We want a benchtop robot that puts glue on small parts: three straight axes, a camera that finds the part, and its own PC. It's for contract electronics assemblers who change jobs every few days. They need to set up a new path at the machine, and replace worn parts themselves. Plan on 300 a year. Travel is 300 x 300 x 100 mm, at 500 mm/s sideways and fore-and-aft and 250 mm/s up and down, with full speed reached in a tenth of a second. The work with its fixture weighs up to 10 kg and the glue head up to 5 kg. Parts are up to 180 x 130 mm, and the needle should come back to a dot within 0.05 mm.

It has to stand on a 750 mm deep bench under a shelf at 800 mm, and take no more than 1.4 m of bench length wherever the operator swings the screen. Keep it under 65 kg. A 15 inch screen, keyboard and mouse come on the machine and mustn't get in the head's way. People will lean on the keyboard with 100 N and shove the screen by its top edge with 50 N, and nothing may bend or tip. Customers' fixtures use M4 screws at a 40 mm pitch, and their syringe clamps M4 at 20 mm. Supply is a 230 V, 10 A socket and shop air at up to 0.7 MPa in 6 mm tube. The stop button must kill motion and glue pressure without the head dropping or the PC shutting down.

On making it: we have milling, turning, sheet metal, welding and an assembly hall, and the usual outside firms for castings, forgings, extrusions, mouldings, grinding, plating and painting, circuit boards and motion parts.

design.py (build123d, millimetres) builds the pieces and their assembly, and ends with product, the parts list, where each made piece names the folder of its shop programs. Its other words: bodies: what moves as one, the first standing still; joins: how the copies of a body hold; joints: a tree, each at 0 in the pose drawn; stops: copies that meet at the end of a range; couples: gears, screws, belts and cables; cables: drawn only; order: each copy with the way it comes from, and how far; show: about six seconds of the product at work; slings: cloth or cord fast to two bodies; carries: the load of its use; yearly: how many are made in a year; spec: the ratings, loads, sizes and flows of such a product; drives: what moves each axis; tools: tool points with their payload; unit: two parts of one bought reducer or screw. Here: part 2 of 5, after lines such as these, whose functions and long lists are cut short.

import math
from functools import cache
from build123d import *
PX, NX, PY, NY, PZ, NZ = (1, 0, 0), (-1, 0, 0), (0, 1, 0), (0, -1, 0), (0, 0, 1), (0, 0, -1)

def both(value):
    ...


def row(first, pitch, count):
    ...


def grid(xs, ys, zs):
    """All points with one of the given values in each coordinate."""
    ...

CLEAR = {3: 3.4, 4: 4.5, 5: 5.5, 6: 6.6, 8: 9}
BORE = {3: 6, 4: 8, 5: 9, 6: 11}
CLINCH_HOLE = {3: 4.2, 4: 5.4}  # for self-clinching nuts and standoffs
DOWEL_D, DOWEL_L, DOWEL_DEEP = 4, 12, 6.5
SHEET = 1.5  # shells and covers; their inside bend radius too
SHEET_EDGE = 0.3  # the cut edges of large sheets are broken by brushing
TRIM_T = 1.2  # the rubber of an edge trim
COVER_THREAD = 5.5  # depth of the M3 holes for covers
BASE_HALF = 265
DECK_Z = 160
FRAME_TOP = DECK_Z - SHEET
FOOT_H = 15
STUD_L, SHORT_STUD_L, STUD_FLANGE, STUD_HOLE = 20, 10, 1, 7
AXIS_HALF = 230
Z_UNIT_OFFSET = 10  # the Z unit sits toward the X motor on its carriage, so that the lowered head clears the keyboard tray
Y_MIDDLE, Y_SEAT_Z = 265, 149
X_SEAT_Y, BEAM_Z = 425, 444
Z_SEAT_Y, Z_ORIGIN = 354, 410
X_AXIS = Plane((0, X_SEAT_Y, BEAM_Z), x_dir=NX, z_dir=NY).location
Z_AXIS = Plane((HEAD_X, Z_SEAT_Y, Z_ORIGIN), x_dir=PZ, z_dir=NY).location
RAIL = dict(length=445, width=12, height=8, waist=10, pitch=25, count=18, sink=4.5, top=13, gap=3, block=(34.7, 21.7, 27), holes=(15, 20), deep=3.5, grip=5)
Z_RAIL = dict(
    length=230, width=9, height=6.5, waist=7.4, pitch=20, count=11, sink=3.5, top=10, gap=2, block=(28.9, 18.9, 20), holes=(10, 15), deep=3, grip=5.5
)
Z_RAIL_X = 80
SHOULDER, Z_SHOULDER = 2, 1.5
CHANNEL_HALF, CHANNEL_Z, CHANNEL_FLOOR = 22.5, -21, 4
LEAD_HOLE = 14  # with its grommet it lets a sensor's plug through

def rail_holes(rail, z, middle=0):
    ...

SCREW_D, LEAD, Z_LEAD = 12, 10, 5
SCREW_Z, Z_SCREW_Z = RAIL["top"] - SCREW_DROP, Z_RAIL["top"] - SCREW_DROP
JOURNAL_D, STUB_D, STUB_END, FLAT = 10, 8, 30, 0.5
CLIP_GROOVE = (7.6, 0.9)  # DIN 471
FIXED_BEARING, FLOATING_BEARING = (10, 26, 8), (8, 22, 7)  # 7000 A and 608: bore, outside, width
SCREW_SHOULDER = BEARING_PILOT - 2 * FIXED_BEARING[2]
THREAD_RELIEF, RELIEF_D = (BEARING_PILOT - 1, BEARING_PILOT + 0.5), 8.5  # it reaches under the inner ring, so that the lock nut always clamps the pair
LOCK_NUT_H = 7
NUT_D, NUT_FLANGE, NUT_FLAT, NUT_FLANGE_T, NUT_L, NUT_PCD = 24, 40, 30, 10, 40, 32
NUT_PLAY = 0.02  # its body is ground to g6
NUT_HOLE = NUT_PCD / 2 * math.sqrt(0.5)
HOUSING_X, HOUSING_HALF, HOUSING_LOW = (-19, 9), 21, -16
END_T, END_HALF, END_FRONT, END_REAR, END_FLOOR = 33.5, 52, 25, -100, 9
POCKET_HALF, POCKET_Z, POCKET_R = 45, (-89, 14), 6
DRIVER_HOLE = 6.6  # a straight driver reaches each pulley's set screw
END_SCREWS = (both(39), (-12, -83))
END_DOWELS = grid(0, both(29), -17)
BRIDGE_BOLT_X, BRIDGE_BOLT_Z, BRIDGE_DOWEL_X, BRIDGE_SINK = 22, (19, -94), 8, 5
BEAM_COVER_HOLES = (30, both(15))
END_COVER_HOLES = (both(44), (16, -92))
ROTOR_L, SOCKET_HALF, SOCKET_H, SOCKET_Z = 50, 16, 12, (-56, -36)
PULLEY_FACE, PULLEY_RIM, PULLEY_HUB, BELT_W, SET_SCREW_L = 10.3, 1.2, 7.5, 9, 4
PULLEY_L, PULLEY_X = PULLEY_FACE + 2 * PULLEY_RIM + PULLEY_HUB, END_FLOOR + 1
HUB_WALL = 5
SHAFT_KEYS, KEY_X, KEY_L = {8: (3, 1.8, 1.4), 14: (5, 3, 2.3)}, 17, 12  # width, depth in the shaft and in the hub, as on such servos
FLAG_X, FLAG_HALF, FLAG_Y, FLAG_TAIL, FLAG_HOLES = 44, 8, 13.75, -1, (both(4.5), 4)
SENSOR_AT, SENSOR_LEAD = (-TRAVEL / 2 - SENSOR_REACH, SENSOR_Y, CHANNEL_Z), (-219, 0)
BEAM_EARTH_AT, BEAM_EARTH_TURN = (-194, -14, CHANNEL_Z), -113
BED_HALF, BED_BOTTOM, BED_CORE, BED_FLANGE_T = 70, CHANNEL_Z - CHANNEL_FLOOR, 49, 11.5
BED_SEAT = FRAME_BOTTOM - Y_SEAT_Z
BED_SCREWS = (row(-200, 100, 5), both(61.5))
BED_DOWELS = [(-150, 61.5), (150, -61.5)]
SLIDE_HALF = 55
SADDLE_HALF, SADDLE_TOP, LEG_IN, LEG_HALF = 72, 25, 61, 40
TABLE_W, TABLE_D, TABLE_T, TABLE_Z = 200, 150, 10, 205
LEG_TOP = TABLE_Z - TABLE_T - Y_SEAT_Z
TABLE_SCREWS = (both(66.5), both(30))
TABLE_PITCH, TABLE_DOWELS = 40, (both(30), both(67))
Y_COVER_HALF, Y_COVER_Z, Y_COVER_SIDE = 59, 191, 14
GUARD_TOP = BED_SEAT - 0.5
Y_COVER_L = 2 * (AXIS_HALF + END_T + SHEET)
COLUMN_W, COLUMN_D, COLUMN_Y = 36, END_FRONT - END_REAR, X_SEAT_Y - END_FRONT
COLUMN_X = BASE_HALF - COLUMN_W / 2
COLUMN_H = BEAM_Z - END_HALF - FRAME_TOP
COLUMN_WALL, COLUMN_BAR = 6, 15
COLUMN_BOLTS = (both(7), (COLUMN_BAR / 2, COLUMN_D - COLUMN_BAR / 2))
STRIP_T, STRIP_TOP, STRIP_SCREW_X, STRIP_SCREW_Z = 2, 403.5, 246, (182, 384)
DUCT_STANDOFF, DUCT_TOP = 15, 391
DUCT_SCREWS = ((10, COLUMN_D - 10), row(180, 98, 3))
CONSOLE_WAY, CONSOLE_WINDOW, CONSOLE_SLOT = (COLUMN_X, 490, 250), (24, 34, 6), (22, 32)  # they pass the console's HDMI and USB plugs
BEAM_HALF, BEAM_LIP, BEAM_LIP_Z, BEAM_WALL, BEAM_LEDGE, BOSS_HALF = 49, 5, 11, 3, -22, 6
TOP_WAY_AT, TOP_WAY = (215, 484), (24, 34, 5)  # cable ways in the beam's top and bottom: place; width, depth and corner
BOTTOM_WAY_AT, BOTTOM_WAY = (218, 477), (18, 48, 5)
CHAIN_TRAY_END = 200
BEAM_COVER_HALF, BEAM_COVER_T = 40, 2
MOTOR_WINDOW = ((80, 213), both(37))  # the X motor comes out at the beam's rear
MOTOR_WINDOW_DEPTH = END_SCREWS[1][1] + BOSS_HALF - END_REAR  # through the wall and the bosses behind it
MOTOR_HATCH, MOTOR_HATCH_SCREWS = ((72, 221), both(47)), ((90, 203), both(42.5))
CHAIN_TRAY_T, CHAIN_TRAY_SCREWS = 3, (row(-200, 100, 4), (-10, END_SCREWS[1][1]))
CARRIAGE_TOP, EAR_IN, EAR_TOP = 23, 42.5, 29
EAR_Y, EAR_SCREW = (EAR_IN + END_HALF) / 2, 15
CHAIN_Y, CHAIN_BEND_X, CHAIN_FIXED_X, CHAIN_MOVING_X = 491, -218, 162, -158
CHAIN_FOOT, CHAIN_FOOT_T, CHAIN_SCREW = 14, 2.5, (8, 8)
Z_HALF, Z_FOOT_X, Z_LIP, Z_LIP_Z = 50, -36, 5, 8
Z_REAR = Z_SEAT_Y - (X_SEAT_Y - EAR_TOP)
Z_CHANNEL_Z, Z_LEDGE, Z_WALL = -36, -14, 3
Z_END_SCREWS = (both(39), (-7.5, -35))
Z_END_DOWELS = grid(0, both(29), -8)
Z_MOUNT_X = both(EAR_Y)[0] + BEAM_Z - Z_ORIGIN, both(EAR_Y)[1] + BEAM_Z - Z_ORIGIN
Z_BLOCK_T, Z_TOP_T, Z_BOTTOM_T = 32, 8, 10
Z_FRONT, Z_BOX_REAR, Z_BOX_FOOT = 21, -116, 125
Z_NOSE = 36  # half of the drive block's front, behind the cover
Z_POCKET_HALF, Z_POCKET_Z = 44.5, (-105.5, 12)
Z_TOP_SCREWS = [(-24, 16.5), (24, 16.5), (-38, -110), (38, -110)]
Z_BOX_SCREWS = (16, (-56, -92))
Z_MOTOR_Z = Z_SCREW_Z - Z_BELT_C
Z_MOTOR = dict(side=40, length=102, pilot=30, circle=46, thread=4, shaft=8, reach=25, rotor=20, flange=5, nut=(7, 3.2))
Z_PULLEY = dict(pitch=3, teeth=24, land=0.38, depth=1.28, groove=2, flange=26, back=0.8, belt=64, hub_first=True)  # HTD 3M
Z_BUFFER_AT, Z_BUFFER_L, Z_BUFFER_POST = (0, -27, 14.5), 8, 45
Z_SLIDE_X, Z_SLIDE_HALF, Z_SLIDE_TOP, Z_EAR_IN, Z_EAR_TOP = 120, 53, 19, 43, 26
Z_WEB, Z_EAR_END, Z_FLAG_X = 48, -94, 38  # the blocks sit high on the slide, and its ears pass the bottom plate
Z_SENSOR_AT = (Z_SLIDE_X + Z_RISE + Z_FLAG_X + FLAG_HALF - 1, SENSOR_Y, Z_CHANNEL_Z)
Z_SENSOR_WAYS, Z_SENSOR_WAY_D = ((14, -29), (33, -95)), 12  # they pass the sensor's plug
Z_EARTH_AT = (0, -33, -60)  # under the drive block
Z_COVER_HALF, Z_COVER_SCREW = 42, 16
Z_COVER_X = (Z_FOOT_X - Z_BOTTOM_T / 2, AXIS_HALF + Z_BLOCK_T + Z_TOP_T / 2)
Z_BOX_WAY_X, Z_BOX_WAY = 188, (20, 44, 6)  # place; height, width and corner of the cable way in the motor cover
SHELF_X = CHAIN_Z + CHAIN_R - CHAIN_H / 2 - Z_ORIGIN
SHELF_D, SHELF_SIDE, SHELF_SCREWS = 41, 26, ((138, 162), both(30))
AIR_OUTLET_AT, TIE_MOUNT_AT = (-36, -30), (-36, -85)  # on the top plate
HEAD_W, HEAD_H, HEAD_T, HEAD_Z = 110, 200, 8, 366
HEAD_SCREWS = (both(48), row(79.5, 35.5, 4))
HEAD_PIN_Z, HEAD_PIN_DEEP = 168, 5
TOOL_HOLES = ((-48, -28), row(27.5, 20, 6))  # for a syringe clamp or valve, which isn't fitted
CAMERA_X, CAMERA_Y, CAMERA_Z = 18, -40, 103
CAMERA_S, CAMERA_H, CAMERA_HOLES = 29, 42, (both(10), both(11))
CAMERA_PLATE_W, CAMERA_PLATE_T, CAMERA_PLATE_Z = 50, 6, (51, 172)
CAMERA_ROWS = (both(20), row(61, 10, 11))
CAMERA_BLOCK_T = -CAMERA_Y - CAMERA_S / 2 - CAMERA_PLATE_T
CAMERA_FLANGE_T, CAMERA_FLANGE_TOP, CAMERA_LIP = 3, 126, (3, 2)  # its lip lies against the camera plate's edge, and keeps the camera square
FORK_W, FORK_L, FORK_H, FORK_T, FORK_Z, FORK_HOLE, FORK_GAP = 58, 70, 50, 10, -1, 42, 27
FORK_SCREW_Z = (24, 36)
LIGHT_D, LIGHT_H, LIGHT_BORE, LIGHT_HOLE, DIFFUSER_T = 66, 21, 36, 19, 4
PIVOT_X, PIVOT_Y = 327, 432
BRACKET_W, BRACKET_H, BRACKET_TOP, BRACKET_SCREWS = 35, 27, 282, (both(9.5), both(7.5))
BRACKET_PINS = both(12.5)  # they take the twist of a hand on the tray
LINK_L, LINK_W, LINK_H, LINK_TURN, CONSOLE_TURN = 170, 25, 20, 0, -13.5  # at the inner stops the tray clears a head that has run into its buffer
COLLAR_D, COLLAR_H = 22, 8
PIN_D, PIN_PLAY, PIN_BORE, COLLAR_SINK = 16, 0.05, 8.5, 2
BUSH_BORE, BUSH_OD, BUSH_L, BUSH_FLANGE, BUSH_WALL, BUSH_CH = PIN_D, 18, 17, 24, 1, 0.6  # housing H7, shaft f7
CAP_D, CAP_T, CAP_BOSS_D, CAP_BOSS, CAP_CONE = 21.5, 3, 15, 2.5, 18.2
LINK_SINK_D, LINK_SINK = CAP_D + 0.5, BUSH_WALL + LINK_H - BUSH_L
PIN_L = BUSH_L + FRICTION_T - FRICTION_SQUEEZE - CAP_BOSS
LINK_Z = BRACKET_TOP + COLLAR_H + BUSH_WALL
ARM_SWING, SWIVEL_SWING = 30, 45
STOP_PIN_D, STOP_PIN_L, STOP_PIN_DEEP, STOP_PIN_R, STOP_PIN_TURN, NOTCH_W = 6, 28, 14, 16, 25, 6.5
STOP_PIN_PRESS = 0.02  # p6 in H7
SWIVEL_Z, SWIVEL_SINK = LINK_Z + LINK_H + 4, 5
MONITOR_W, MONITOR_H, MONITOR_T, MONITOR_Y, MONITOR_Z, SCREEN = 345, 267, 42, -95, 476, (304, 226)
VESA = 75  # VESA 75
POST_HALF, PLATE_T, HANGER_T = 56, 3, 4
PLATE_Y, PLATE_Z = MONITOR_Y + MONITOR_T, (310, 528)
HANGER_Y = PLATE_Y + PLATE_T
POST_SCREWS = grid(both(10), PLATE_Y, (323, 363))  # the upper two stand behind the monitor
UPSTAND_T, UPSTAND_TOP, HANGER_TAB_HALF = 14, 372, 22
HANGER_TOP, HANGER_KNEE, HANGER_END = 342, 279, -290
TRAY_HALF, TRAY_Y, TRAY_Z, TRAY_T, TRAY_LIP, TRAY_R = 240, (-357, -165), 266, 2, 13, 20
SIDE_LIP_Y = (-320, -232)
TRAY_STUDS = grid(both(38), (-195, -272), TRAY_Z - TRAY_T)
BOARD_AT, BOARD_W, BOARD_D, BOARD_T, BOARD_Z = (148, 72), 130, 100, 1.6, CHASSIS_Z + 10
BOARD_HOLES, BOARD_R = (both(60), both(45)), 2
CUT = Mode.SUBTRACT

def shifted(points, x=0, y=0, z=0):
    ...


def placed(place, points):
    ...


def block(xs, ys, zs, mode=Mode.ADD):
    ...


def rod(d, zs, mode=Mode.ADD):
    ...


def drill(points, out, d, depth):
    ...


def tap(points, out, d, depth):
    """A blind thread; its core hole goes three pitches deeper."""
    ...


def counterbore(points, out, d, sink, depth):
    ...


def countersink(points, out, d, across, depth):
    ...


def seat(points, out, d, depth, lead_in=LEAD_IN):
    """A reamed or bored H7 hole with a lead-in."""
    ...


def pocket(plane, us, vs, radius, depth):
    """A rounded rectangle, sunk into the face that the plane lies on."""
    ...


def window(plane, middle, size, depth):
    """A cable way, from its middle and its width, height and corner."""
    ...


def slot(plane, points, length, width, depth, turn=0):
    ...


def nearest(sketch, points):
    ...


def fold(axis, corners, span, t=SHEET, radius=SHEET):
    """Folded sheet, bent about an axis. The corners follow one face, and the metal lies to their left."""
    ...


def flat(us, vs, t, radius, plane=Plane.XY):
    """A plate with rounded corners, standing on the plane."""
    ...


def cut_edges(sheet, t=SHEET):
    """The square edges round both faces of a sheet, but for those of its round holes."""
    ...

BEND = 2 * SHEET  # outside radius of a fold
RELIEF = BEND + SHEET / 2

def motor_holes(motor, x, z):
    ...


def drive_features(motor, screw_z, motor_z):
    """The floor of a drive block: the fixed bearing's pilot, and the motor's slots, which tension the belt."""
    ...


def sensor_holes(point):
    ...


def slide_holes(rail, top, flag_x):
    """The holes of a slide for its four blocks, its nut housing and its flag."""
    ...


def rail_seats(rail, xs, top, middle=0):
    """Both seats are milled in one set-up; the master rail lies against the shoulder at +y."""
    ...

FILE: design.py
# ---------------------------------------------------------------- Y axis


def make_y_bed():
    xs = both(AXIS_HALF)
    with BuildPart() as bed:
        block(xs, both(BED_CORE), (BED_BOTTOM, SHOULDER))
        block(xs, both(BED_HALF), (BED_SEAT - BED_FLANGE_T, BED_SEAT))
        block(xs, both(CHANNEL_HALF), (CHANNEL_Z, SHOULDER), CUT)
        rail_seats(RAIL, xs, SHOULDER)
        drill(grid(*BED_SCREWS, BED_SEAT), PZ, 6, BED_FLANGE_T)
        seat([(*point, BED_SEAT) for point in BED_DOWELS], PZ, DOWEL_D, 7)
        drill([(*SENSOR_LEAD, CHANNEL_Z)], PZ, LEAD_HOLE, CHANNEL_FLOOR)
        drill(sensor_holes(SENSOR_AT), PZ, 3, CHANNEL_FLOOR)
        for side in both(1):
            tap(grid(side * AXIS_HALF, END_SCREWS[0], END_SCREWS[1][0]), (side, 0, 0), 6, 13)
            seat(shifted(END_DOWELS, side * AXIS_HALF), (side, 0, 0), DOWEL_D, 7)
    return bed.part


def make_belt_guard():
    with BuildPart() as guard:
        flat(both(END_HALF), (END_REAR, GUARD_TOP), SHEET, 1, Plane.YZ.offset(END_T))
        drill(grid(END_T, END_COVER_HOLES[0], END_COVER_HOLES[1][1]), NX, CLEAR[3], SHEET)
    return guard.part


def make_y_saddle():
    with BuildPart() as saddle:
        flat(both(SLIDE_HALF), both(SADDLE_HALF), SADDLE_TOP - RAIL["top"], 2, Plane.XY.offset(RAIL["top"]))
        for side in both(1):
            block(both(LEG_HALF), (side * LEG_IN, side * SADDLE_HALF), (SADDLE_TOP, LEG_TOP))
        slide_holes(RAIL, SADDLE_TOP, -FLAG_X)
        tap(grid(*TABLE_SCREWS[::-1], LEG_TOP), PZ, 5, 10)
    return saddle.part


def make_table():
    with BuildPart() as table:
        flat(both(TABLE_W / 2), both(TABLE_D / 2), TABLE_T, 3)
        drill(grid(row(-2 * TABLE_PITCH, TABLE_PITCH, 5), row(-1.5 * TABLE_PITCH, TABLE_PITCH, 4), TABLE_T), PZ, 4, TABLE_T)  # M4, for fixtures
        seat(grid(*TABLE_DOWELS, TABLE_T), PZ, 5, TABLE_T)
        counterbore(grid(*TABLE_SCREWS, TABLE_T), PZ, 5, 5.5, TABLE_T)
    return table.part


def make_y_cover(brushed=True):
    low, half = Y_COVER_Z - Y_COVER_SIDE, Y_COVER_HALF
    foot = DECK_Z + 0.3
    with BuildPart() as cover:
        fold("X", [(Y_COVER_L, foot), (Y_COVER_L, Y_COVER_Z), (0, Y_COVER_Z), (0, foot)], both(half - BEND))
        for y, out in ((0, -1), (Y_COVER_L, 1)):
            block(both(half), (y, y - out * SHEET), (foot, Y_COVER_Z - RELIEF))
            drill(grid(END_COVER_HOLES[0], y, Y_SEAT_Z + END_COVER_HOLES[1][0]), (0, out, 0), CLEAR[3], SHEET)
        if brushed:
            chamfer(cut_edges(cover), SHEET_EDGE)
        with BuildPart() as channel:
            fold("Y", [(half, low), (half, Y_COVER_Z), (-half, Y_COVER_Z), (-half, low)], (BEND, Y_COVER_L - BEND))
            if brushed:
                chamfer(cut_edges(channel), SHEET_EDGE)
    return cover.part


# ---------------------------------------------------------------- bridge


@cache
def column_section():
    with BuildSketch() as section:
        with Locations((0, COLUMN_D / 2)):
            RectangleRounded(COLUMN_W, COLUMN_D, 0.5)
            RectangleRounded(COLUMN_W - 2 * COLUMN_WALL, COLUMN_D - 2 * COLUMN_BAR, 2, mode=CUT)
    return section.sketch


def column(side):
    extrude(column_section(), amount=COLUMN_H)
    tap(grid(*COLUMN_BOLTS, 0), NZ, 6, 15)
    seat(grid(0, COLUMN_BOLTS[1], 0), NZ, DOWEL_D, 7)
    ys = tuple(END_FRONT - z for z in BRIDGE_BOLT_Z)
    tap(grid(side * (AXIS_HALF + BRIDGE_BOLT_X - COLUMN_X), ys, COLUMN_H), PZ, 5, 13)
    tap(shifted(grid(side * (STRIP_SCREW_X - COLUMN_X), 0, STRIP_SCREW_Z), z=-FRAME_TOP), NY, 3, COVER_THREAD)
    tap(shifted(grid(-side * COLUMN_W / 2, *DUCT_SCREWS), z=-FRAME_TOP), (-side, 0, 0), 3, 7)


def make_left_column():
    with BuildPart() as piece:
        column(-1)
        seat([(COLUMN_X - AXIS_HALF - BRIDGE_DOWEL_X, END_FRONT - BRIDGE_BOLT_Z[0], COLUMN_H)], PZ, DOWEL_D, 7)
    return piece.part


def make_right_column():
    y, z = PIVOT_Y - COLUMN_Y, BRACKET_TOP - BRACKET_H / 2 - FRAME_TOP
    with BuildPart() as piece:
        column(1)
        drill(shifted(grid(COLUMN_W / 2, *BRACKET_SCREWS), y=y, z=z), PX, CLEAR[6], COLUMN_WALL)
        pocket(Plane.YZ.offset(COLUMN_WALL - COLUMN_W / 2), (y - 15, y + 15), (z - 13, z + 13), 5, COLUMN_WALL)  # reaches the bracket's screws
        seat(shifted(grid(COLUMN_W / 2, BRACKET_PINS, z), y=y), PX, DOWEL_D, COLUMN_WALL)
        window(Plane((COLUMN_W / 2, 0, 0), x_dir=NZ, z_dir=PX), (FRAME_TOP - CONSOLE_WAY[2], CONSOLE_WAY[1] - COLUMN_Y), CONSOLE_WINDOW, COLUMN_WALL)
    return piece.part


def make_column_strip():
    with BuildPart() as strip:
        block(both(COLUMN_W / 2), (-STRIP_T, 0), (DECK_Z, STRIP_TOP))
        slot(Plane.XZ.offset(STRIP_T), [(0, z) for z in STRIP_SCREW_Z], CLEAR[3] + 2, CLEAR[3], STRIP_T)
    return strip.part


def make_cable_duct(brushed=True):
    depth, half = DUCT_STANDOFF + SHEET, COLUMN_D / 2
    with BuildPart() as duct:
        fold("Z", [(depth, half), (0, half), (0, -half), (depth, -half)], (DECK_Z, DUCT_TOP))
        drill(shifted(grid(0, *DUCT_SCREWS), y=-half), NX, CLEAR[3], SHEET)
        if brushed:
            chamfer(cut_edges(duct), SHEET_EDGE)
    return duct.part


@cache
def beam_section():
    """The extruded section, with stock on the rail seats."""
    inner, floor = BEAM_HALF - BEAM_WALL, CHANNEL_Z - CHANNEL_FLOOR
    boss_y, boss_z = END_SCREWS[0][1] - BOSS_HALF, END_SCREWS[1][1] + BOSS_HALF
    outside = [
        (0, END_REAR), (BEAM_HALF, END_REAR), (BEAM_HALF, BEAM_LIP_Z), (BEAM_HALF - BEAM_LIP, BEAM_LIP_Z), (BEAM_HALF - BEAM_LIP, SHOULDER),
        (CHANNEL_HALF, SHOULDER), (CHANNEL_HALF, CHANNEL_Z), (0, CHANNEL_Z),
    ]
    room = [
        (0, END_REAR + BEAM_WALL), (inner, END_REAR + BEAM_WALL), (inner, boss_z - 2 * BOSS_HALF), (boss_y, boss_z - 2 * BOSS_HALF),
        (boss_y, boss_z), (inner, boss_z), (inner, BEAM_LEDGE), (CHANNEL_HALF + 6, BEAM_LEDGE), (CHANNEL_HALF + 3.5, floor), (0, floor),
    ]
    with BuildSketch() as section:
        Polygon(*outside, align=None)
        Polygon(*room, align=None, mode=CUT)
        mirror(about=Plane.YZ)
        fillet(section.vertices(), 1)
    return section.sketch


def make_x_beam():
    with BuildPart() as beam:
        extrude(Plane.YZ * beam_section(), amount=AXIS_HALF, both=True)
        rail_seats(RAIL, both(AXIS_HALF), SHOULDER)
        drill([(*SENSOR_LEAD, CHANNEL_Z)], PZ, LEAD_HOLE, CHANNEL_FLOOR)
        drill(sensor_holes(SENSOR_AT), PZ, 3, CHANNEL_FLOOR)
        drill([BEAM_EARTH_AT], PZ, 4, CHANNEL_FLOOR)
        top, bottom = Plane.XZ.offset(BEAM_HALF), Plane.XZ.offset(BEAM_WALL - BEAM_HALF)
        window(top, (-TOP_WAY_AT[0], X_SEAT_Y - TOP_WAY_AT[1]), TOP_WAY, BEAM_WALL)  # from the drag chain
        for side in both(1):
            window(bottom, (side * BOTTOM_WAY_AT[0], X_SEAT_Y - BOTTOM_WAY_AT[1]), BOTTOM_WAY, BEAM_WALL)  # into the ducts
            tap(grid(side * AXIS_HALF, *END_SCREWS), (side, 0, 0), 6, 13)
            seat(shifted(END_DOWELS, side * AXIS_HALF), (side, 0, 0), DOWEL_D, 7)
        tray_xs = tuple(-x for x in CHAIN_TRAY_SCREWS[0])
        tap(grid(tray_xs, -BEAM_HALF, CHAIN_TRAY_SCREWS[1]), NY, 3, COVER_THREAD + 1)
        drill(placed(X_AXIS.inverse(), chain_screws(CHAIN_FIXED_X, BEAM_Z + BEAM_HALF)), NY, CLEAR[4], BEAM_WALL)  # room for their tips
        pocket(Plane.XY.offset(END_REAR + MOTOR_WINDOW_DEPTH), *MOTOR_WINDOW, 8.5, MOTOR_WINDOW_DEPTH)
        drill(grid(*MOTOR_HATCH_SCREWS, END_REAR), NZ, 3, BEAM_WALL)
    return beam.part


def make_motor_hatch():
    with BuildPart() as hatch:
        flat(*MOTOR_HATCH, SHEET, 3, Plane.XY.offset(END_REAR - SHEET))
        drill(grid(*MOTOR_HATCH_SCREWS, END_REAR), PZ, CLEAR[3], SHEET)
    return hatch.part


def make_beam_cover(brushed=True):
    with BuildPart() as cover:
        flat(both(BASE_HALF), both(BEAM_COVER_HALF), BEAM_COVER_T, 1, Plane.XY.offset(END_FRONT))
        drill(grid(both(AXIS_HALF + BEAM_COVER_HOLES[0]), BEAM_COVER_HOLES[1], END_FRONT), NZ, CLEAR[3], BEAM_COVER_T)
        if brushed:
            chamfer(cut_edges(cover, BEAM_COVER_T), SHEET_EDGE)
    return cover.part


def make_end_cover():
    with BuildPart() as cover:
        flat(both(END_HALF), (END_REAR, END_FRONT), SHEET, 1, Plane.YZ.offset(END_T))
        drill(grid(END_T, *END_COVER_HOLES), NX, CLEAR[3], SHEET)
    return cover.part


def chain_tray_screws():
    return grid(CHAIN_TRAY_SCREWS[0], tuple(X_SEAT_Y - z for z in CHAIN_TRAY_SCREWS[1]), BEAM_Z + BEAM_HALF + CHAIN_TRAY_T)


def chain_screws(end, z):
    return grid(end + CHAIN_SCREW[0], (CHAIN_Y - CHAIN_SCREW[1], CHAIN_Y + CHAIN_SCREW[1]), z)


def make_chain_tray(brushed=True):
    top = BEAM_Z + BEAM_HALF + CHAIN_TRAY_T
    with BuildPart() as tray:
        flat((0.3 - AXIS_HALF, CHAIN_TRAY_END), (X_SEAT_Y - BEAM_LIP_Z, X_SEAT_Y - END_REAR), CHAIN_TRAY_T, 1, Plane.XY.offset(top - CHAIN_TRAY_T))
        countersink(chain_tray_screws(), PZ, CLEAR[3], 6.8, CHAIN_TRAY_T)
        drill(chain_screws(CHAIN_FIXED_X, top), PZ, 3, CHAIN_TRAY_T)
        if brushed:
            chamfer(cut_edges(tray, CHAIN_TRAY_T), SHEET_EDGE)
    return tray.part


def make_x_carriage():
    with BuildPart() as carriage:
        flat(both(SLIDE_HALF), both(END_HALF), EAR_TOP - RAIL["top"], 2, Plane.XY.offset(RAIL["top"]))
        block(both(SLIDE_HALF), both(EAR_IN), (CARRIAGE_TOP, EAR_TOP), CUT)  # the beam cover passes here
        slide_holes(RAIL, CARRIAGE_TOP, -FLAG_X)
        drill(shifted(grid(both(EAR_SCREW), both(EAR_Y), EAR_TOP), Z_UNIT_OFFSET), PZ, 5, EAR_TOP - RAIL["top"])
        seat(grid(Z_UNIT_OFFSET, both(EAR_Y), EAR_TOP), PZ, DOWEL_D, 8)
    return carriage.part


# ---------------------------------------------------------------- Z axis


@cache
def z_body_section():
    """The extruded section, with stock on the rail seats."""
    inner, boss_y, boss_z = Z_HALF - Z_WALL, Z_END_SCREWS[0][1] - 5, Z_END_SCREWS[1][1] + 5
    outside = [
        (0, Z_REAR), (Z_HALF, Z_REAR), (Z_HALF, Z_LIP_Z), (Z_HALF - Z_LIP, Z_LIP_Z), (Z_HALF - Z_LIP, Z_SHOULDER),
        (CHANNEL_HALF, Z_SHOULDER), (CHANNEL_HALF, Z_CHANNEL_Z), (0, Z_CHANNEL_Z),
    ]
    room = [
        (CHANNEL_HALF + Z_WALL, Z_REAR + 4), (boss_y, Z_REAR + 4), (boss_y, boss_z), (inner, boss_z), (inner, Z_LEDGE), (CHANNEL_HALF + Z_WALL, Z_LEDGE)
    ]
    with BuildSketch() as section:
        Polygon(*outside, align=None)
        Polygon(*room, align=None, mode=CUT)
        mirror(about=Plane.YZ)
        fillet(section.vertices(), 1)
    return section.sketch


def make_z_body():
    with BuildPart() as body:
        extrude(Plane.YZ.offset(Z_FOOT_X) * z_body_section(), amount=AXIS_HALF - Z_FOOT_X, dir=PX)
        rail_seats(Z_RAIL, (Z_FOOT_X, AXIS_HALF), Z_SHOULDER, Z_RAIL_X)
        drill(grid(Z_MOUNT_X, both(EAR_SCREW), Z_CHANNEL_Z), PZ, CLEAR[5], Z_CHANNEL_Z - Z_REAR)
        seat(grid(Z_MOUNT_X, 0, Z_REAR), NZ, DOWEL_D, Z_CHANNEL_Z - Z_REAR)
        drill(sensor_holes(Z_SENSOR_AT), PZ, 3, Z_CHANNEL_Z - Z_REAR)
        for x, out in ((Z_FOOT_X, NX), (AXIS_HALF, PX)):
            tap(grid(x, *Z_END_SCREWS), out, 5, 12.5)
            seat(shifted(Z_END_DOWELS, x), out, DOWEL_D, 7)
    return body.part


def make_z_drive_block():
    half, rear = Z_HALF - SHEET, Z_BOX_REAR + SHEET
    left = [(Z_NOSE, Z_FRONT), (Z_NOSE, Z_LIP_Z), (Z_HALF, Z_LIP_Z), (Z_HALF, Z_REAR + 4), (half, Z_REAR), (half, rear)]
    right = [(-y, z) for y, z in left[::-1]]
    with BuildPart() as piece:
        with BuildSketch(Plane.YZ) as outline:
            Polygon(*(left + right)[::-1], align=None)
            fillet(nearest(outline, [left[1], left[4], right[1], right[4]]), 7)
            fillet(nearest(outline, [left[5], right[0]]), 2)
        extrude(amount=Z_BLOCK_T)
        with BuildSketch(Plane.YZ.offset(Z_BLOCK_T)) as room:
            Polygon(
                *[
                    (side * y, z)
                    for side in (1, -1)
                    for y, z in [(Z_POCKET_HALF, Z_POCKET_Z[0]), (Z_POCKET_HALF, Z_LIP_Z - 3), (26, Z_LIP_Z - 3), (17, Z_POCKET_Z[1])][::side]
                ],
                align=None,
            )
            fillet(room.vertices(), POCKET_R)
        extrude(amount=END_FLOOR - Z_BLOCK_T, mode=CUT)
        drive_features(Z_MOTOR, Z_SCREW_Z, Z_MOTOR_Z)
        drill(grid(0, *Z_END_SCREWS), NX, CLEAR[5], END_FLOOR)
        seat(Z_END_DOWELS, NX, DOWEL_D, DOWEL_DEEP)
        tap([Z_BUFFER_AT], NX, 4, 7.5)
        drill([(0, *point) for point in Z_SENSOR_WAYS], NX, Z_SENSOR_WAY_D, END_FLOOR)
        drill([Z_EARTH_AT], NX, 4, END_FLOOR)
        drill([(pulley_levels(Z_PULLEY)[1], 0, Z_FRONT)], PZ, DRIVER_HOLE, Z_FRONT - Z_POCKET_Z[1])
        drill([(pulley_levels(Z_PULLEY)[1], half, Z_MOTOR_Z)], PY, DRIVER_HOLE, half - Z_POCKET_HALF)
        tap([(Z_BLOCK_T, *point) for point in Z_TOP_SCREWS], PX, 3, 6.5)
        for side in both(1):
            drill(grid(Z_BOX_SCREWS[0], side * half, Z_BOX_SCREWS[1]), (0, side, 0), 3, half - Z_POCKET_HALF)
    return piece.part


def make_z_top_plate():
    with BuildPart() as plate:
        with BuildSketch(Plane.YZ) as outline:
            with Locations((0, (Z_FRONT + Z_BOX_REAR) / 2)):
                Rectangle(2 * Z_HALF, Z_FRONT - Z_BOX_REAR)
            fillet(outline.vertices(), 3)
        extrude(amount=Z_TOP_T)
        counterbore([(Z_TOP_T, *point) for point in Z_TOP_SCREWS], PX, 3, 3.5, Z_TOP_T)
        drill([(Z_TOP_T, *point) for point in (AIR_OUTLET_AT, TIE_MOUNT_AT)], PX, 4, Z_TOP_T)
        tap(grid(Z_TOP_T / 2, both(Z_COVER_SCREW), Z_FRONT), PZ, 3, COVER_THREAD)
    return plate.part


def make_z_bottom_plate():
    with BuildPart() as plate:
        flat(both(Z_HALF), (Z_REAR, Z_FRONT), Z_BOTTOM_T, 1, Plane.YZ.offset(-Z_BOTTOM_T))
        for side in both(1):  # the slide's ears pass here
            pocket(Plane.YZ, (side * Z_NOSE, side * 2 * Z_HALF), (Z_LIP_Z, 2 * Z_FRONT), 4.5, Z_BOTTOM_T)
        seat([(0, 0, Z_SCREW_Z)], PX, FLOATING_BEARING[1], Z_BOTTOM_T)
        seat(Z_END_DOWELS, PX, DOWEL_D, DOWEL_DEEP)
        counterbore(grid(-Z_BOTTOM_T, *Z_END_SCREWS), NX, 5, 5, Z_BOTTOM_T)
        drill([Z_BUFFER_AT], PX, 4, Z_BOTTOM_T)
        tap(grid(-Z_BOTTOM_T / 2, both(Z_COVER_SCREW), Z_FRONT), PZ, 3, COVER_THREAD)
    return plate.part


def make_z_slide():
    t, head = Z_EAR_TOP - Z_RAIL["top"], HEAD_Z - Z_ORIGIN - Z_SLIDE_X
    with BuildPart() as slide:
        flat((Z_EAR_END, Z_WEB), both(Z_SLIDE_HALF), t, 1, Plane.XY.offset(Z_RAIL["top"]))
        block((Z_EAR_END, Z_WEB), both(Z_EAR_IN), (Z_SLIDE_TOP, Z_EAR_TOP), CUT)  # the cover passes here
        pocket(Plane.XY.offset(Z_SLIDE_TOP), (2 * Z_EAR_END, -Z_WEB), both(Z_EAR_IN), 4.5, t)
        slide_holes(Z_RAIL, Z_SLIDE_TOP, Z_FLAG_X)
        drill(shifted(grid(*HEAD_SCREWS[::-1], Z_EAR_TOP), head), PZ, 5, t)
        seat(grid(head + HEAD_PIN_Z, HEAD_SCREWS[0], Z_EAR_TOP), PZ, DOWEL_D, 8)
    return slide.part


def make_z_cover(brushed=True):
    with BuildPart() as cover:
        flat((Z_FOOT_X - Z_BOTTOM_T, AXIS_HALF + Z_BLOCK_T + Z_TOP_T), both(Z_COVER_HALF), SHEET, 1, Plane.XY.offset(Z_FRONT))
        drill(grid(Z_COVER_X, both(Z_COVER_SCREW), Z_FRONT), NZ, CLEAR[3], SHEET)
        if brushed:
            chamfer(cut_edges(cover), SHEET_EDGE)
    return cover.part


def make_z_motor_cover():
    top, front = AXIS_HALF + Z_BLOCK_T, Z_REAR - 0.5
    with BuildPart() as cover:
        fold("X", [(-Z_HALF, front), (-Z_HALF, Z_BOX_REAR), (Z_HALF, Z_BOX_REAR), (Z_HALF, front)], (Z_BOX_FOOT + BEND, top))
        fold("Y", [(Z_BOX_FOOT, front), (Z_BOX_FOOT, Z_BOX_REAR), (top, Z_BOX_REAR)], both(Z_HALF - BEND))
        window(Plane.XY.offset(Z_BOX_REAR + SHEET), (Z_BOX_WAY_X, 0), Z_BOX_WAY, SHEET)
        drill(grid(*SHELF_SCREWS, Z_BOX_REAR), NZ, CLINCH_HOLE[3], SHEET)
        for side in both(1):
            drill(grid(AXIS_HALF + Z_BOX_SCREWS[0], side * Z_HALF, Z_BOX_SCREWS[1]), (0, side, 0), CLEAR[3], SHEET)
    return cover.part


def make_chain_bracket():
    foot, side_end = Z_BOX_FOOT + BEND, Z_BOX_REAR - SHELF_SIDE
    with BuildPart() as bracket:
        fold("X", [(Z_HALF, side_end), (Z_HALF, Z_BOX_REAR), (-Z_HALF, Z_BOX_REAR), (-Z_HALF, side_end)], (foot, SHELF_X - BEND))
        fold("Y", [(SHELF_X, Z_BOX_REAR - SHELF_D), (SHELF_X, Z_BOX_REAR), (foot, Z_BOX_REAR)], both(Z_HALF - BEND))
        drill(grid(*SHELF_SCREWS, Z_BOX_REAR), PZ, CLEAR[3], SHEET)
        drill(placed(Z_AXIS.inverse(), chain_screws(CHAIN_MOVING_X, SHELF_X + Z_ORIGIN)), PX, CLINCH_HOLE[3], SHEET)
    return bracket.part


# ---------------------------------------------------------------- head

CAMERA_PLATE_SCREWS = shifted(grid(CAMERA_ROWS[0], HEAD_T, (CAMERA_ROWS[1][0], CAMERA_ROWS[1][-1])), CAMERA_X)
CAMERA_BLOCK_SCREWS = shifted(grid(CAMERA_ROWS[0], -CAMERA_PLATE_T - CAMERA_FLANGE_T, CAMERA_ROWS[1][4:7:2]), CAMERA_X)
CAMERA_SCREWS = shifted(grid(CAMERA_HOLES[0], -CAMERA_PLATE_T, CAMERA_HOLES[1]), CAMERA_X, 0, CAMERA_Z)
LIGHT_SCREWS = shifted(grid(both(LIGHT_HOLE), both(LIGHT_HOLE), FORK_Z + FORK_T), CAMERA_X, CAMERA_Y)


def make_head_plate():
    with BuildPart() as plate:
        flat(both(HEAD_W / 2), (0, HEAD_H), HEAD_T, 3, Plane.XZ.offset(-HEAD_T))
        counterbore(grid(HEAD_SCREWS[0], 0, HEAD_SCREWS[1]), NY, 5, 5, HEAD_T)
        drill(grid(TOOL_HOLES[0], 0, TOOL_HOLES[1]) + grid(CAMERA_X, 0, FORK_SCREW_Z), NY, 4, HEAD_T)
        seat(grid(HEAD_SCREWS[0], HEAD_T, HEAD_PIN_Z), PY, DOWEL_D, HEAD_PIN_DEEP)
        counterbore(CAMERA_PLATE_SCREWS, PY, 3, 3.5, HEAD_T)
    return plate.part


def make_camera_plate():
    with BuildPart() as plate:
        flat([CAMERA_X + x for x in both(CAMERA_PLATE_W / 2)], CAMERA_PLATE_Z, CAMERA_PLATE_T, 1, Plane.XZ)
        drill(shifted(grid(CAMERA_ROWS[0], 0, CAMERA_ROWS[1]), CAMERA_X), PY, 3, CAMERA_PLATE_T)
    return plate.part

def make_camera_block():
    """It is screwed on from the front, at any height of the camera plate's rows."""
    (left, right), zs = (CAMERA_X + x for x in both(CAMERA_PLATE_W / 2)), (CAMERA_Z - CAMERA_H / 2, CAMERA_FLANGE_TOP)
    with BuildPart() as piece:
        flat([CAMERA_X + x for x in both(CAMERA_S / 2)], [CAMERA_Z + z for z in both(CAMERA_H / 2)], CAMERA_BLOCK_T, 1, Plane.XZ.offset(CAMERA_PLATE_T))
        block((left - CAMERA_LIP[0], right), (-CAMERA_PLATE_T - CAMERA_FLANGE_T, -CAMERA_PLATE_T), zs)
        block((left - CAMERA_LIP[0], left), (-CAMERA_PLATE_T, CAMERA_LIP[1] - CAMERA_PLATE_T), zs)
        counterbore(CAMERA_SCREWS, PY, 3, 3.5, CAMERA_BLOCK_T)
        drill(CAMERA_BLOCK_SCREWS, NY, CLEAR[3], CAMERA_FLANGE_T)
    return piece.part


def make_light_bracket():
    xs, top = [CAMERA_X + x for x in both(FORK_W / 2)], FORK_Z + FORK_T
    with BuildPart() as bracket:
        block(xs, (-FORK_L, 0), (FORK_Z, top))
        block(xs, (-FORK_T, 0), (FORK_Z, FORK_Z + FORK_H))
        drill([(CAMERA_X, CAMERA_Y, top)], PZ, FORK_HOLE, FORK_T)
        block([CAMERA_X + x for x in both(FORK_GAP / 2)], (-FORK_L, CAMERA_Y), (FORK_Z, top), CUT)
        counterbore(LIGHT_SCREWS, PZ, 3, 4, FORK_T)
        drill(grid(CAMERA_X, -FORK_T, FORK_SCREW_Z), NY, CLEAR[4], FORK_T)
    return bracket.part


# ---------------------------------------------------------------- monitor arm and console


def lug(length, sink):
    """A bar that runs along x to a round end at the origin, with the seat and the thread of a pivot."""
    with BuildSketch() as outline:
        Circle(BRACKET_W / 2)
        Rectangle(length, BRACKET_W, align=(Align.MAX, Align.CENTER))
    extrude(outline.sketch, amount=-BRACKET_H)
    seat([(0, 0, 0)], PZ, COLLAR_D, sink)
    drill([(0, 0, 0)], PZ, 8, BRACKET_H)


def stop_notch(first, swing, gap):
    """The stop pin, which crosses the gap from the link, meets its round ends at both ends of the swing."""
    play = math.degrees((NOTCH_W - STOP_PIN_D - STOP_PIN_PRESS) / 2 / STOP_PIN_R)
    with BuildSketch() as notch:
        with BuildLine(mode=Mode.PRIVATE):
            way = CenterArc((0, 0), STOP_PIN_R, first + play, swing - 2 * play)
        SlotArc(way, NOTCH_W)
    extrude(notch.sketch, amount=STOP_PIN_L - STOP_PIN_DEEP - gap + 1, dir=NZ, mode=CUT)


def make_arm_bracket():
    length = PIVOT_X - BASE_HALF
    with BuildPart() as bracket:
        lug(length, COLLAR_SINK)
        stop_notch(LINK_TURN + STOP_PIN_TURN, ARM_SWING, LINK_Z - BRACKET_TOP)
        tap(shifted(grid(-length, *BRACKET_SCREWS), z=-BRACKET_H / 2), NX, 6, 13)
        seat(grid(-length, BRACKET_PINS, -BRACKET_H / 2), NX, DOWEL_D, 7)
    return bracket.part


def make_swivel_block():
    """Its top face looks down at the link."""
    length, low, high = -HANGER_Y - HANGER_T, POST_SCREWS[::2], POST_SCREWS[1::2]
    with BuildPart() as swivel:
        lug(length, COLLAR_SINK + SWIVEL_SINK)
        block((-length, UPSTAND_T - length), both(BRACKET_W / 2), (SWIVEL_Z - UPSTAND_TOP, -BRACKET_H))
        stop_notch(CONSOLE_TURN - LINK_TURN + STOP_PIN_TURN - 90, SWIVEL_SWING, SWIVEL_Z - LINK_Z - LINK_H)
        tap([(-length, x, SWIVEL_Z - z) for x, _, z in low], NX, 6, 15)
        drill([(-length, x, SWIVEL_Z - z) for x, _, z in high], NX, 6, UPSTAND_T)
    return swivel.part


def stop_pins():
    """Where the two stop pins leave the link, and the way they point."""
    x, y, _ = Vector(STOP_PIN_R, 0).rotate(Axis.Z, STOP_PIN_TURN)
    return {"arm": ((x, y, 0), NZ), "swivel": ((LINK_L - x, y, LINK_H), PZ)}


def make_arm_link():
    with BuildPart() as link:
        with BuildSketch():
            with Locations((LINK_L / 2, 0)):
                SlotCenterToCenter(LINK_L, LINK_W)
        extrude(amount=LINK_H)
        seat([(0, 0, 0)], NZ, BUSH_OD, LINK_H, BUSH_WALL)
        drill([(0, 0, LINK_H)], PZ, LINK_SINK_D, LINK_SINK)
        seat([(LINK_L, 0, LINK_H)], PZ, BUSH_OD, LINK_H, BUSH_WALL)
        drill([(LINK_L, 0, 0)], NZ, LINK_SINK_D, LINK_SINK)
        for point, out in stop_pins().values():
            seat([point], out, STOP_PIN_D, STOP_PIN_DEEP + 0.5)
    return link.part


def make_pivot_pin():
    top = COLLAR_H + PIN_L
    with BuildPart() as pin:
        rod(COLLAR_D - PIN_PLAY, (-COLLAR_SINK, COLLAR_H))
        rod(PIN_D - PIN_PLAY, (COLLAR_H, top))
        rims = pin.edges().filter_by(GeomType.CIRCLE).sort_by(Axis.Z)
        chamfer([rims[0], rims[-1]], 0.5)
        rod(PIN_BORE, (-COLLAR_SINK, top), CUT)
    return pin.part


def make_pivot_cap():
    with BuildPart() as cap:
        rod(CAP_D, (-CAP_T, 0))
        rod(CAP_BOSS_D, (-CAP_T - CAP_BOSS, 0))
        countersink([(0, 0, 0)], PZ, PIN_BORE, CAP_CONE, CAP_T + CAP_BOSS)
    return cap.part


def make_monitor_plate():
    with BuildPart() as plate:
        flat(both(POST_HALF), PLATE_Z, PLATE_T, 2, Plane.XZ.offset(-HANGER_Y))
        drill(POST_SCREWS, NY, CLEAR[6], PLATE_T)
        drill(shifted(grid(both(VESA / 2), PLATE_Y, both(VESA / 2)), z=MONITOR_Z), NY, CLEAR[4], PLATE_T)
    return plate.part


def make_tray_hanger():
    seat_z = TRAY_Z - TRAY_T
    with BuildPart() as hanger:
        fold("X", [(HANGER_Y, HANGER_TOP), (HANGER_Y, HANGER_KNEE), (TRAY_Y[1] + 4, seat_z), (HANGER_END, seat_z)], both(POST_HALF), HANGER_T, HANGER_T)
        flat(both(HANGER_TAB_HALF), (HANGER_TOP - 10, UPSTAND_TOP), HANGER_T, 5, Plane.XZ.offset(-HANGER_Y - HANGER_T))
        drill(shifted(POST_SCREWS, y=PLATE_T), NY, CLEAR[6], HANGER_T)
        drill(TRAY_STUDS, PZ, STUD_HOLE, HANGER_T)
    return hanger.part


def make_keyboard_tray(brushed=True):
    (front, rear), low, top = TRAY_Y, TRAY_Z - TRAY_T, TRAY_Z + TRAY_LIP
    edge = 2 * TRAY_T + 1  # the lips stand this far outside the flat
    with BuildPart() as tray:
        with BuildSketch(Plane.XY.offset(low)) as outline:
            with Locations((0, (front + rear) / 2)):
                Rectangle(2 * (TRAY_HALF - edge), rear - front - 2 * edge)
            fillet(outline.vertices().group_by(Axis.Y)[0], TRAY_R)
        extrude(amount=TRAY_T)
        fold("X", [(rear - 20, low), (rear, low), (rear, top)], both(TRAY_HALF - edge), TRAY_T, TRAY_T)
        fold("X", [(front, top), (front, low), (front + 20, low)], both(POST_HALF), TRAY_T, TRAY_T)
        fold("Y", [(-TRAY_HALF, top), (-TRAY_HALF, low), (TRAY_HALF, low), (TRAY_HALF, top)], SIDE_LIP_Y, TRAY_T, TRAY_T)
        fillet([e for e in tray.edges().group_by(Axis.Z)[-1] if e.length < 2 * TRAY_T], 3)
        if brushed:
            chamfer(cut_edges(tray, TRAY_T), SHEET_EDGE)
    return tray.part


def make_io_board():
    with BuildPart() as board:
        flat(both(BOARD_W / 2), both(BOARD_D / 2), BOARD_T, BOARD_R)
        drill(grid(*BOARD_HOLES, BOARD_T), PZ, 3.2, BOARD_T)
    return board.part


# ---------------------------------------------------------------- bought: fasteners

CAP_HEAD = {3: 5.5, 4: 7, 5: 8.5, 6: 10, 8: 13}
KEY = {3: 2.5, 4: 3, 5: 4, 6: 5, 8: 6}
SMALL_KEY = {3: 2, 4: 2.5, 5: 3, 6: 4, 8: 5}
BUTTON_HEAD = {3: (5.7, 1.65), 6: (10.5, 3.3)}
CLINCH_BODY = {3: (6.3, 1.5), 4: (7.9, 2)}
PAN_HEAD = {3: (5.6, 2.4), 4: (8, 3.1)}


def hexagon(across, zs, mode=Mode.ADD):
    with BuildSketch(Plane.XY.offset(min(zs))) as outline:
        RegularPolygon(across / 2, 6, major_radius=False)
    extrude(outline.sketch, amount=max(zs) - min(zs), mode=mode)


def turned(points):
    """A round piece from the corners (radius, z) of its half section."""
    with BuildSketch(Plane.XZ) as section:
        Polygon(*points, align=None)
    revolve(section.sketch, Axis.Z)


def shank(d, length):
    tip = 0.1 * d
    return [(0, -length), (d / 2 - tip, -length), (d / 2, tip - length)]


def domed_screw(d, length, head, rim, crown):
    across, high = head
    with BuildSketch(Plane.XZ) as section:
        with BuildLine():
            Polyline((crown / 2, high), (0, high), *shank(d, length), (d / 2, 0), (across / 2, 0), (across / 2, rim))
            RadiusArc((across / 2, rim), (crown / 2, high), -0.6 * across)
        make_face()
    revolve(section.sketch, Axis.Z)


@cache
def make_cap_screw(d, length):
    r = CAP_HEAD[d] / 2
    with BuildPart() as screw:
        turned([*shank(d, length), (d / 2, 0), (r, 0), (r, 0.9 * d), (0.9 * r, d), (0, d)])
        hexagon(KEY[d], (0.45 * d, d), CUT)
    return screw.part


@cache
def make_button_screw(d, length):
    across, high = BUTTON_HEAD[d]
    with BuildPart() as screw:
        domed_screw(d, length, BUTTON_HEAD[d], 0.15 * high, 0.46 * across)
        hexagon(SMALL_KEY[d], (0.4 * high, high), CUT)
    return screw.part


@cache
def make_pan_screw(d, length):
    across, high = PAN_HEAD[d]
    with BuildPart() as screw:
        domed_screw(d, length, PAN_HEAD[d], 0.45 * high, 0.6 * across)
        block(both(0.45 * d), both(0.11 * d), (0.4 * high, high), CUT)
        block(both(0.11 * d), both(0.45 * d), (0.4 * high, high), CUT)
    return screw.part


@cache
def make_flat_screw(d, length):
    with BuildPart() as screw:
        turned([*shank(d, length), (d / 2, -0.62 * d), (1.12 * d, 0), (0, 0)])
        hexagon(SMALL_KEY[d], (-0.45 * d, 0), CUT)
    return screw.part


@cache
def make_nut(d, across, high, flange=0):
    with BuildPart() as nut:
        corner = 0.58 * across
        turned([(d / 2, 0), (across / 2, 0), (corner, 0.05 * across), (corner, high - 0.05 * across), (across / 2, high), (d / 2, high)])
        hexagon(across, (0, high), Mode.INTERSECT)
        if flange:
            turned([(d / 2, 0), (flange / 2, 0), (flange / 2, 0.7), (d / 2, 2)])
    return nut.part


@cache
def make_ring(bore, outside, high):
    with BuildPart() as ring:
        rod(outside, (0, high))
        rod(bore, (0, high), CUT)
    return ring.part


def make_square_nut(motor):
    across, high = motor["nut"]
    with BuildPart() as nut:
        block(both(across / 2), both(across / 2), (0, high))
        rod(motor["thread"], (0, high), CUT)
    return nut.part


def make_dowel(d, length):
    r = d / 2
    with BuildPart() as dowel:
        turned([(0, 0), (r - 0.4, 0), (r, 0.4), (r, length - 0.4), (r - 0.4, length), (0, length)])
    return dowel.part


def make_weld_stud(length):
    with BuildPart() as stud:
        turned([(0, 0), (2.75, 0), (2.75, STUD_FLANGE), (2, STUD_FLANGE), (2, length - 0.4), (1.6, length), (0, length)])
    return stud.part


def make_clinch_nut(d):
    across, high = CLINCH_BODY[d]
    with BuildPart() as nut:
        rod(across, (0, high))
        rod(CLINCH_HOLE[d], (-0.9, 0))
        rod(d, (-0.9, high), CUT)
    return nut.part


def make_lock_nut():
    with BuildPart() as nut:
        add(make_nut(JOURNAL_D, 16, LOCK_NUT_H))
        drill([(0, 8, LOCK_NUT_H / 2)], PY, 1.7, 1.5)  # the socket of its locking screw
    return nut.part


def make_standoff(d, length):
    with BuildPart() as standoff:
        hexagon(CAP_HEAD[d], (0, length))
        rod(d, (-6, 0))
        drill([(0, 0, length)], PZ, d, 2 * d)
    return standoff.part


def make_circlip():
    with BuildPart() as clip:
        with BuildSketch():
            with Locations((0, 0.3)):
                Circle(5)
            with Locations((0, -4.6)):
                RectangleRounded(6.6, 4.4, 1)
            Circle(CLIP_GROOVE[0] / 2, mode=CUT)
            Rectangle(1.8, 8, align=(Align.CENTER, Align.MAX), mode=CUT)
            with Locations((-2.1, -5.4), (2.1, -5.4)):
                Circle(0.6, mode=CUT)
        extrude(amount=0.8)
    return clip.part


def make_foot():
    with BuildPart() as foot:
        turned([(0, -FOOT_H), (11, -FOOT_H), (12.8, 1.5 - FOOT_H), (15, 0), (14, 0), (14, -2), (0, -2)])
    return foot.part


def make_foot_stud():
    with BuildPart() as stud:
        turned([(0, -2), (14, -2), (14, 0), (4, 0), (4, 19.2), (3.2, 20), (0, 20)])
    return stud.part


def make_bush():
    lead = BUSH_CH * math.tan(math.radians(20))
    with BuildPart() as bush:
        with Locations((0, 0, BUSH_WALL - BUSH_L)):
            Cylinder(BUSH_OD / 2, BUSH_L, align=(Align.CENTER, Align.CENTER, Align.MIN))
        chamfer(bush.edges().filter_by(GeomType.CIRCLE).sort_by(Axis.Z)[0], BUSH_CH, lead, reference=bush.faces().filter_by(GeomType.CYLINDER)[0])
        Cylinder(BUSH_FLANGE / 2, BUSH_WALL, align=(Align.CENTER, Align.CENTER, Align.MIN))
        Cylinder(BUSH_BORE / 2, 3 * BUSH_L, mode=Mode.SUBTRACT)
        fillet(bush.edges().filter_by(GeomType.CIRCLE).group_by(Axis.Z)[-1].sort_by(SortBy.RADIUS)[0], 0.9 * BUSH_WALL)  # the bend
        with Locations((0, -BUSH_FLANGE / 2, 0)):
            Box(0.1 + 0.008 * BUSH_OD, BUSH_FLANGE, 3 * BUSH_L, mode=Mode.SUBTRACT)  # the joint
    return bush.part


def make_grommet(hole, wall):
    """The wall's outer face lies at z = 0."""
    r, neck = hole / 2 - TRIM_T, hole / 2
    with BuildPart() as grommet:
        turned([(r, -wall - 1.5), (neck, -wall - 1.5), (neck + 0.7, -wall), (neck, -wall), (neck, 0), (neck + 1.8, 0), (neck + 1.3, 1.5), (r, 1.5)])
    return grommet.part


def make_edge_trim(size, wall):
    """It lines a cable way, whose outer face lies at z = 0 and looks down."""
    width, height, radius = size
    with BuildPart() as trim:
        for grow, (low, high) in ((2, (-TRIM_T, 0)), (0, (0, wall)), (0.7, (wall, wall + TRIM_T))):
            flat(both(width / 2 + grow), both(height / 2 + grow), high - low, radius + grow, Plane.XY.offset(low))
        window(Plane.XY.offset(wall + TRIM_T), (0, 0), (width - 2 * TRIM_T, height - 2 * TRIM_T, radius - TRIM_T), wall + 2 * TRIM_T)
    return trim.part


# ---------------------------------------------------------------- bought: guides and drives


def rail_bar(rail, length, play, mode=Mode.ADD):
    w, waist, h = rail["width"] / 2 + play, rail["waist"] / 2 + play, rail["height"]
    with BuildSketch(Plane.YZ) as section:
        Polygon((0, 0), (w, 0), (w, 0.45 * h), (waist, 0.58 * h), (waist, 0.68 * h), (w, 0.8 * h), (w, h + play), (0, h + play), align=None)
        mirror(about=Plane.YZ)
    extrude(section.sketch, amount=length / 2, both=True, mode=mode)


def make_rail(rail):
    with BuildPart() as piece:
        rail_bar(rail, rail["length"], 0)
        holes = [(x, 0, z) for x, y, z in rail_holes(rail, rail["height"]) if y > 0]
        drill(holes, PZ, BORE[3], rail["sink"])
        drill(holes, PZ, 3.5, rail["height"])
    return piece.part


def guide_block_holes(rail):
    return grid(both(rail["holes"][0] / 2), both(rail["holes"][1] / 2), rail["top"])


def make_guide_block(rail):
    over_caps, length, width = rail["block"]
    with BuildPart() as piece:
        block(both(length / 2), both(width / 2), (rail["gap"], rail["top"]))
        block(both(over_caps / 2), both(width / 2 - 0.4), (rail["gap"], rail["top"] - 0.5))  # end caps with wipers
        rail_bar(rail, over_caps, 0.05, CUT)
        drill(guide_block_holes(rail), PZ, 3, rail["deep"])
    return piece.part


def key_bar(shaft, mode=Mode.ADD):
    """A parallel key with round ends, or its seat, on the shaft's +x side."""
    width, depth, _ = SHAFT_KEYS[shaft]
    with BuildSketch(Plane.YZ.offset(shaft / 2 - depth)) as outline:
        with Locations((0, KEY_X)):
            SlotOverall(KEY_L, width, rotation=90)
    extrude(outline.sketch, amount=width, dir=PX, mode=mode)


def make_key(shaft):
    with BuildPart() as key:
        key_bar(shaft)
    return key.part


def keyed_end(shaft, end):
    """The key carries the torque; the set screw on its flat holds the pulley endwise."""
    key_bar(shaft, CUT)
    block(both(shaft), (shaft / 2 - FLAT, shaft), (PULLEY_X + 0.5, end), CUT)


def make_ball_screw(span):
    """z = 0 is the drive block's face, and the idle block's lies one span below."""
    shoulder, groove = -span - 1, -span - 1 - FLOATING_BEARING[2]
    with BuildPart() as screw:
        rod(SCREW_D, (shoulder, SCREW_SHOULDER))
        rod(JOURNAL_D, (SCREW_SHOULDER, PULLEY_X))
        rod(STUB_D, (groove - 2, STUB_END))
        rims = screw.edges().filter_by(GeomType.CIRCLE).sort_by(Axis.Z)
        chamfer([rims[0], rims[-1]], 0.5)
        rod(STUB_D, (groove - CLIP_GROOVE[1], groove), CUT)
        rod(CLIP_GROOVE[0], (groove - CLIP_GROOVE[1], groove))
        rod(JOURNAL_D, THREAD_RELIEF, CUT)
        rod(RELIEF_D, THREAD_RELIEF)
        keyed_end(STUB_D, STUB_END)
    return screw.part


def make_ball_nut():
    face = HOUSING_X[1]
    with BuildPart() as nut:
        rod(NUT_FLANGE, (face, face + NUT_FLANGE_T))
        block(both(NUT_FLAT / 2), both(NUT_FLANGE), (face, face + NUT_FLANGE_T), Mode.INTERSECT)
        rod(NUT_D - NUT_PLAY, (face + NUT_FLANGE_T - NUT_L, face))
        chamfer(nut.edges().group_by(Axis.Z)[0], 0.8)
        drill(grid(both(NUT_HOLE), both(NUT_HOLE), face + NUT_FLANGE_T), PZ, CLEAR[4], NUT_FLANGE_T)
        drill([(0, 0, face + NUT_FLANGE_T)], PZ, SCREW_D, NUT_L)
    return nut.part


def make_outer_ring(bearing, inner_d):
    """With its balls and seals, which lie back from both faces."""
    _, outside, width = bearing
    r, hole, land = outside / 2, inner_d / 2 + 0.1, outside / 2 - 2.2
    with BuildPart() as ring:
        turned([(hole, 0.3), (land, 0.3), (land, 0), (r, 0), (r, width), (land, width), (land, width - 0.3), (hole, width - 0.3)])
    return ring.part


def stator_holes(motor):
    return [(y, z, 0) for _, y, z in motor_holes(motor, 0, 0)]


def make_servo_stator(motor):
    """The flange lies at z = 0, and the leads come out at +y."""
    half, length = motor["side"] / 2, motor["length"]
    with BuildPart() as stator:
        block(both(half), both(half), (-length, 0))
        chamfer(stator.edges().filter_by(Axis.Z), half / 12)
        for x, y, _ in stator_holes(motor):  # the corners are relieved behind the flange, and keep the square nuts from turning
            block(*((v - math.copysign(motor["nut"][0] / 2 + 0.3, v), 2 * v) for v in (x, y)), (-length, -motor["flange"]), CUT)
        rod(motor["pilot"], (0, 3))
        block(both(SOCKET_HALF), (half, half + SOCKET_H), SOCKET_Z)
        drill(stator_holes(motor), PZ, CLEAR[motor["thread"]], motor["flange"])
        rod(motor["shaft"] + 0.1, (-8, 3), CUT)
        rod(motor["rotor"] + 1, (-8 - ROTOR_L - 1, -8), CUT)
    return stator.part


def make_servo_rotor(motor):
    with BuildPart() as rotor:
        rod(motor["shaft"], (-8.5, motor["reach"]))
        chamfer(rotor.edges().group_by(Axis.Z)[-1], 0.5)
        rod(motor["rotor"], (-8.5 - ROTOR_L, -8.5))
        keyed_end(motor["shaft"], motor["reach"])
    return rotor.part


def pitch_radius(pulley):
    return pulley["teeth"] * pulley["pitch"] / (2 * math.pi)


def pulley_levels(pulley):
    """Where its teeth begin and where its set screw lies, from the drive block's face."""
    if pulley["hub_first"]:
        return PULLEY_X + PULLEY_HUB + PULLEY_RIM, PULLEY_X + PULLEY_HUB / 2
    return PULLEY_X + PULLEY_RIM, PULLEY_X + PULLEY_L - PULLEY_HUB / 2


def make_pulley(pulley, bore, flanges=2):
    """The screw pulleys of X and Y have no outer flange, so that a worn belt slides off them."""
    teeth, screw = pulley_levels(pulley)
    tip, (width, _, depth) = pitch_radius(pulley) - pulley["land"], SHAFT_KEYS[bore]
    with BuildPart() as piece:
        with BuildSketch(Plane.XY.offset(teeth)):
            Circle(tip)
            with PolarLocations(tip, pulley["teeth"], 90 + 180 / pulley["teeth"]):
                SlotOverall(2 * pulley["depth"], pulley["groove"], mode=CUT)
        extrude(amount=PULLEY_FACE)
        for z in (teeth - PULLEY_RIM, teeth + PULLEY_FACE)[:flanges]:
            rod(pulley["flange"], (z, z + PULLEY_RIM))
        rod(bore + 2 * HUB_WALL, (PULLEY_X, PULLEY_X + PULLEY_L))
        seat([(0, 0, PULLEY_X)], NZ, bore, PULLEY_L)
        block((0, bore / 2 + depth), both(width / 2), (PULLEY_X, PULLEY_X + PULLEY_L), CUT)
        drill([(0, bore / 2 + HUB_WALL, screw)], PY, 4, HUB_WALL + 2)
    return piece.part


def make_diamond_pin():
    """Its head is relieved along x, so that it bears only across the line to its round partner."""
    shank, head, neck, root = DOWEL_D / 2 + 0.01, DOWEL_D / 2 - 0.005, DOWEL_D / 2 - 0.3, DOWEL_DEEP - 0.5
    with BuildPart() as pin:
        turned(
            [
                (0, 0), (neck, 0), (shank, 0.4), (shank, root), (neck, root), (neck, root + 1), (head, root + 1), (head, DOWEL_L - 0.4),
                (neck, DOWEL_L), (0, DOWEL_L),
            ]
        )
        with BuildSketch(Plane.XY.offset(root + 1)):
            Circle(DOWEL_D)
            Polygon((1.4, 0), (0.5, shank), (-0.5, shank), (-1.4, 0), (-0.5, -shank), (0.5, -shank), align=None, mode=CUT)
        extrude(amount=DOWEL_L, mode=CUT)
    return pin.part


def make_set_screw():
    with BuildPart() as screw:
        turned([*shank(4, SET_SCREW_L), (2, 0), (0, 0)])
        hexagon(2, (-1.5, 0), CUT)
    return screw.part


def make_belt(pulley, centres):
    r, pitch = pitch_radius(pulley), pulley["pitch"]

    def on_loop(along, out):
        half, along = divmod(along, centres + math.pi * r)
        turn = max(along - centres, 0) / r
        x, y = min(along, centres) + (r + out) * math.sin(turn), (r + out) * math.cos(turn)
        return (centres - x, -y) if half % 2 else (x, y)

    flank = [(u * pulley["groove"], -pulley["land"] - v * pulley["depth"]) for u, v in ((0.25, 0.85), (0.46, 0))]
    tooth = [(-u, v) for u, v in flank[::-1]] + flank
    with BuildPart() as belt:
        with BuildSketch(Plane.XY.offset(pulley_levels(pulley)[0] + (PULLEY_FACE - BELT_W) / 2)):
            with Locations((centres / 2, 0)):
                SlotCenterToCenter(centres, 2 * (r + pulley["back"]))
            Polygon(*[on_loop((k + 0.5) * pitch + u, v) for k in range(pulley["belt"]) for u, v in tooth][::-1], align=None, mode=CUT)
        extrude(amount=BELT_W)
    return belt.part


def make_buffer(d, length):
    with BuildPart() as buffer:
        rod(d, (0, length))
        fillet(buffer.edges().group_by(Axis.Z)[-1], 1)
        rod(4, (-6, 0))
    return buffer.part
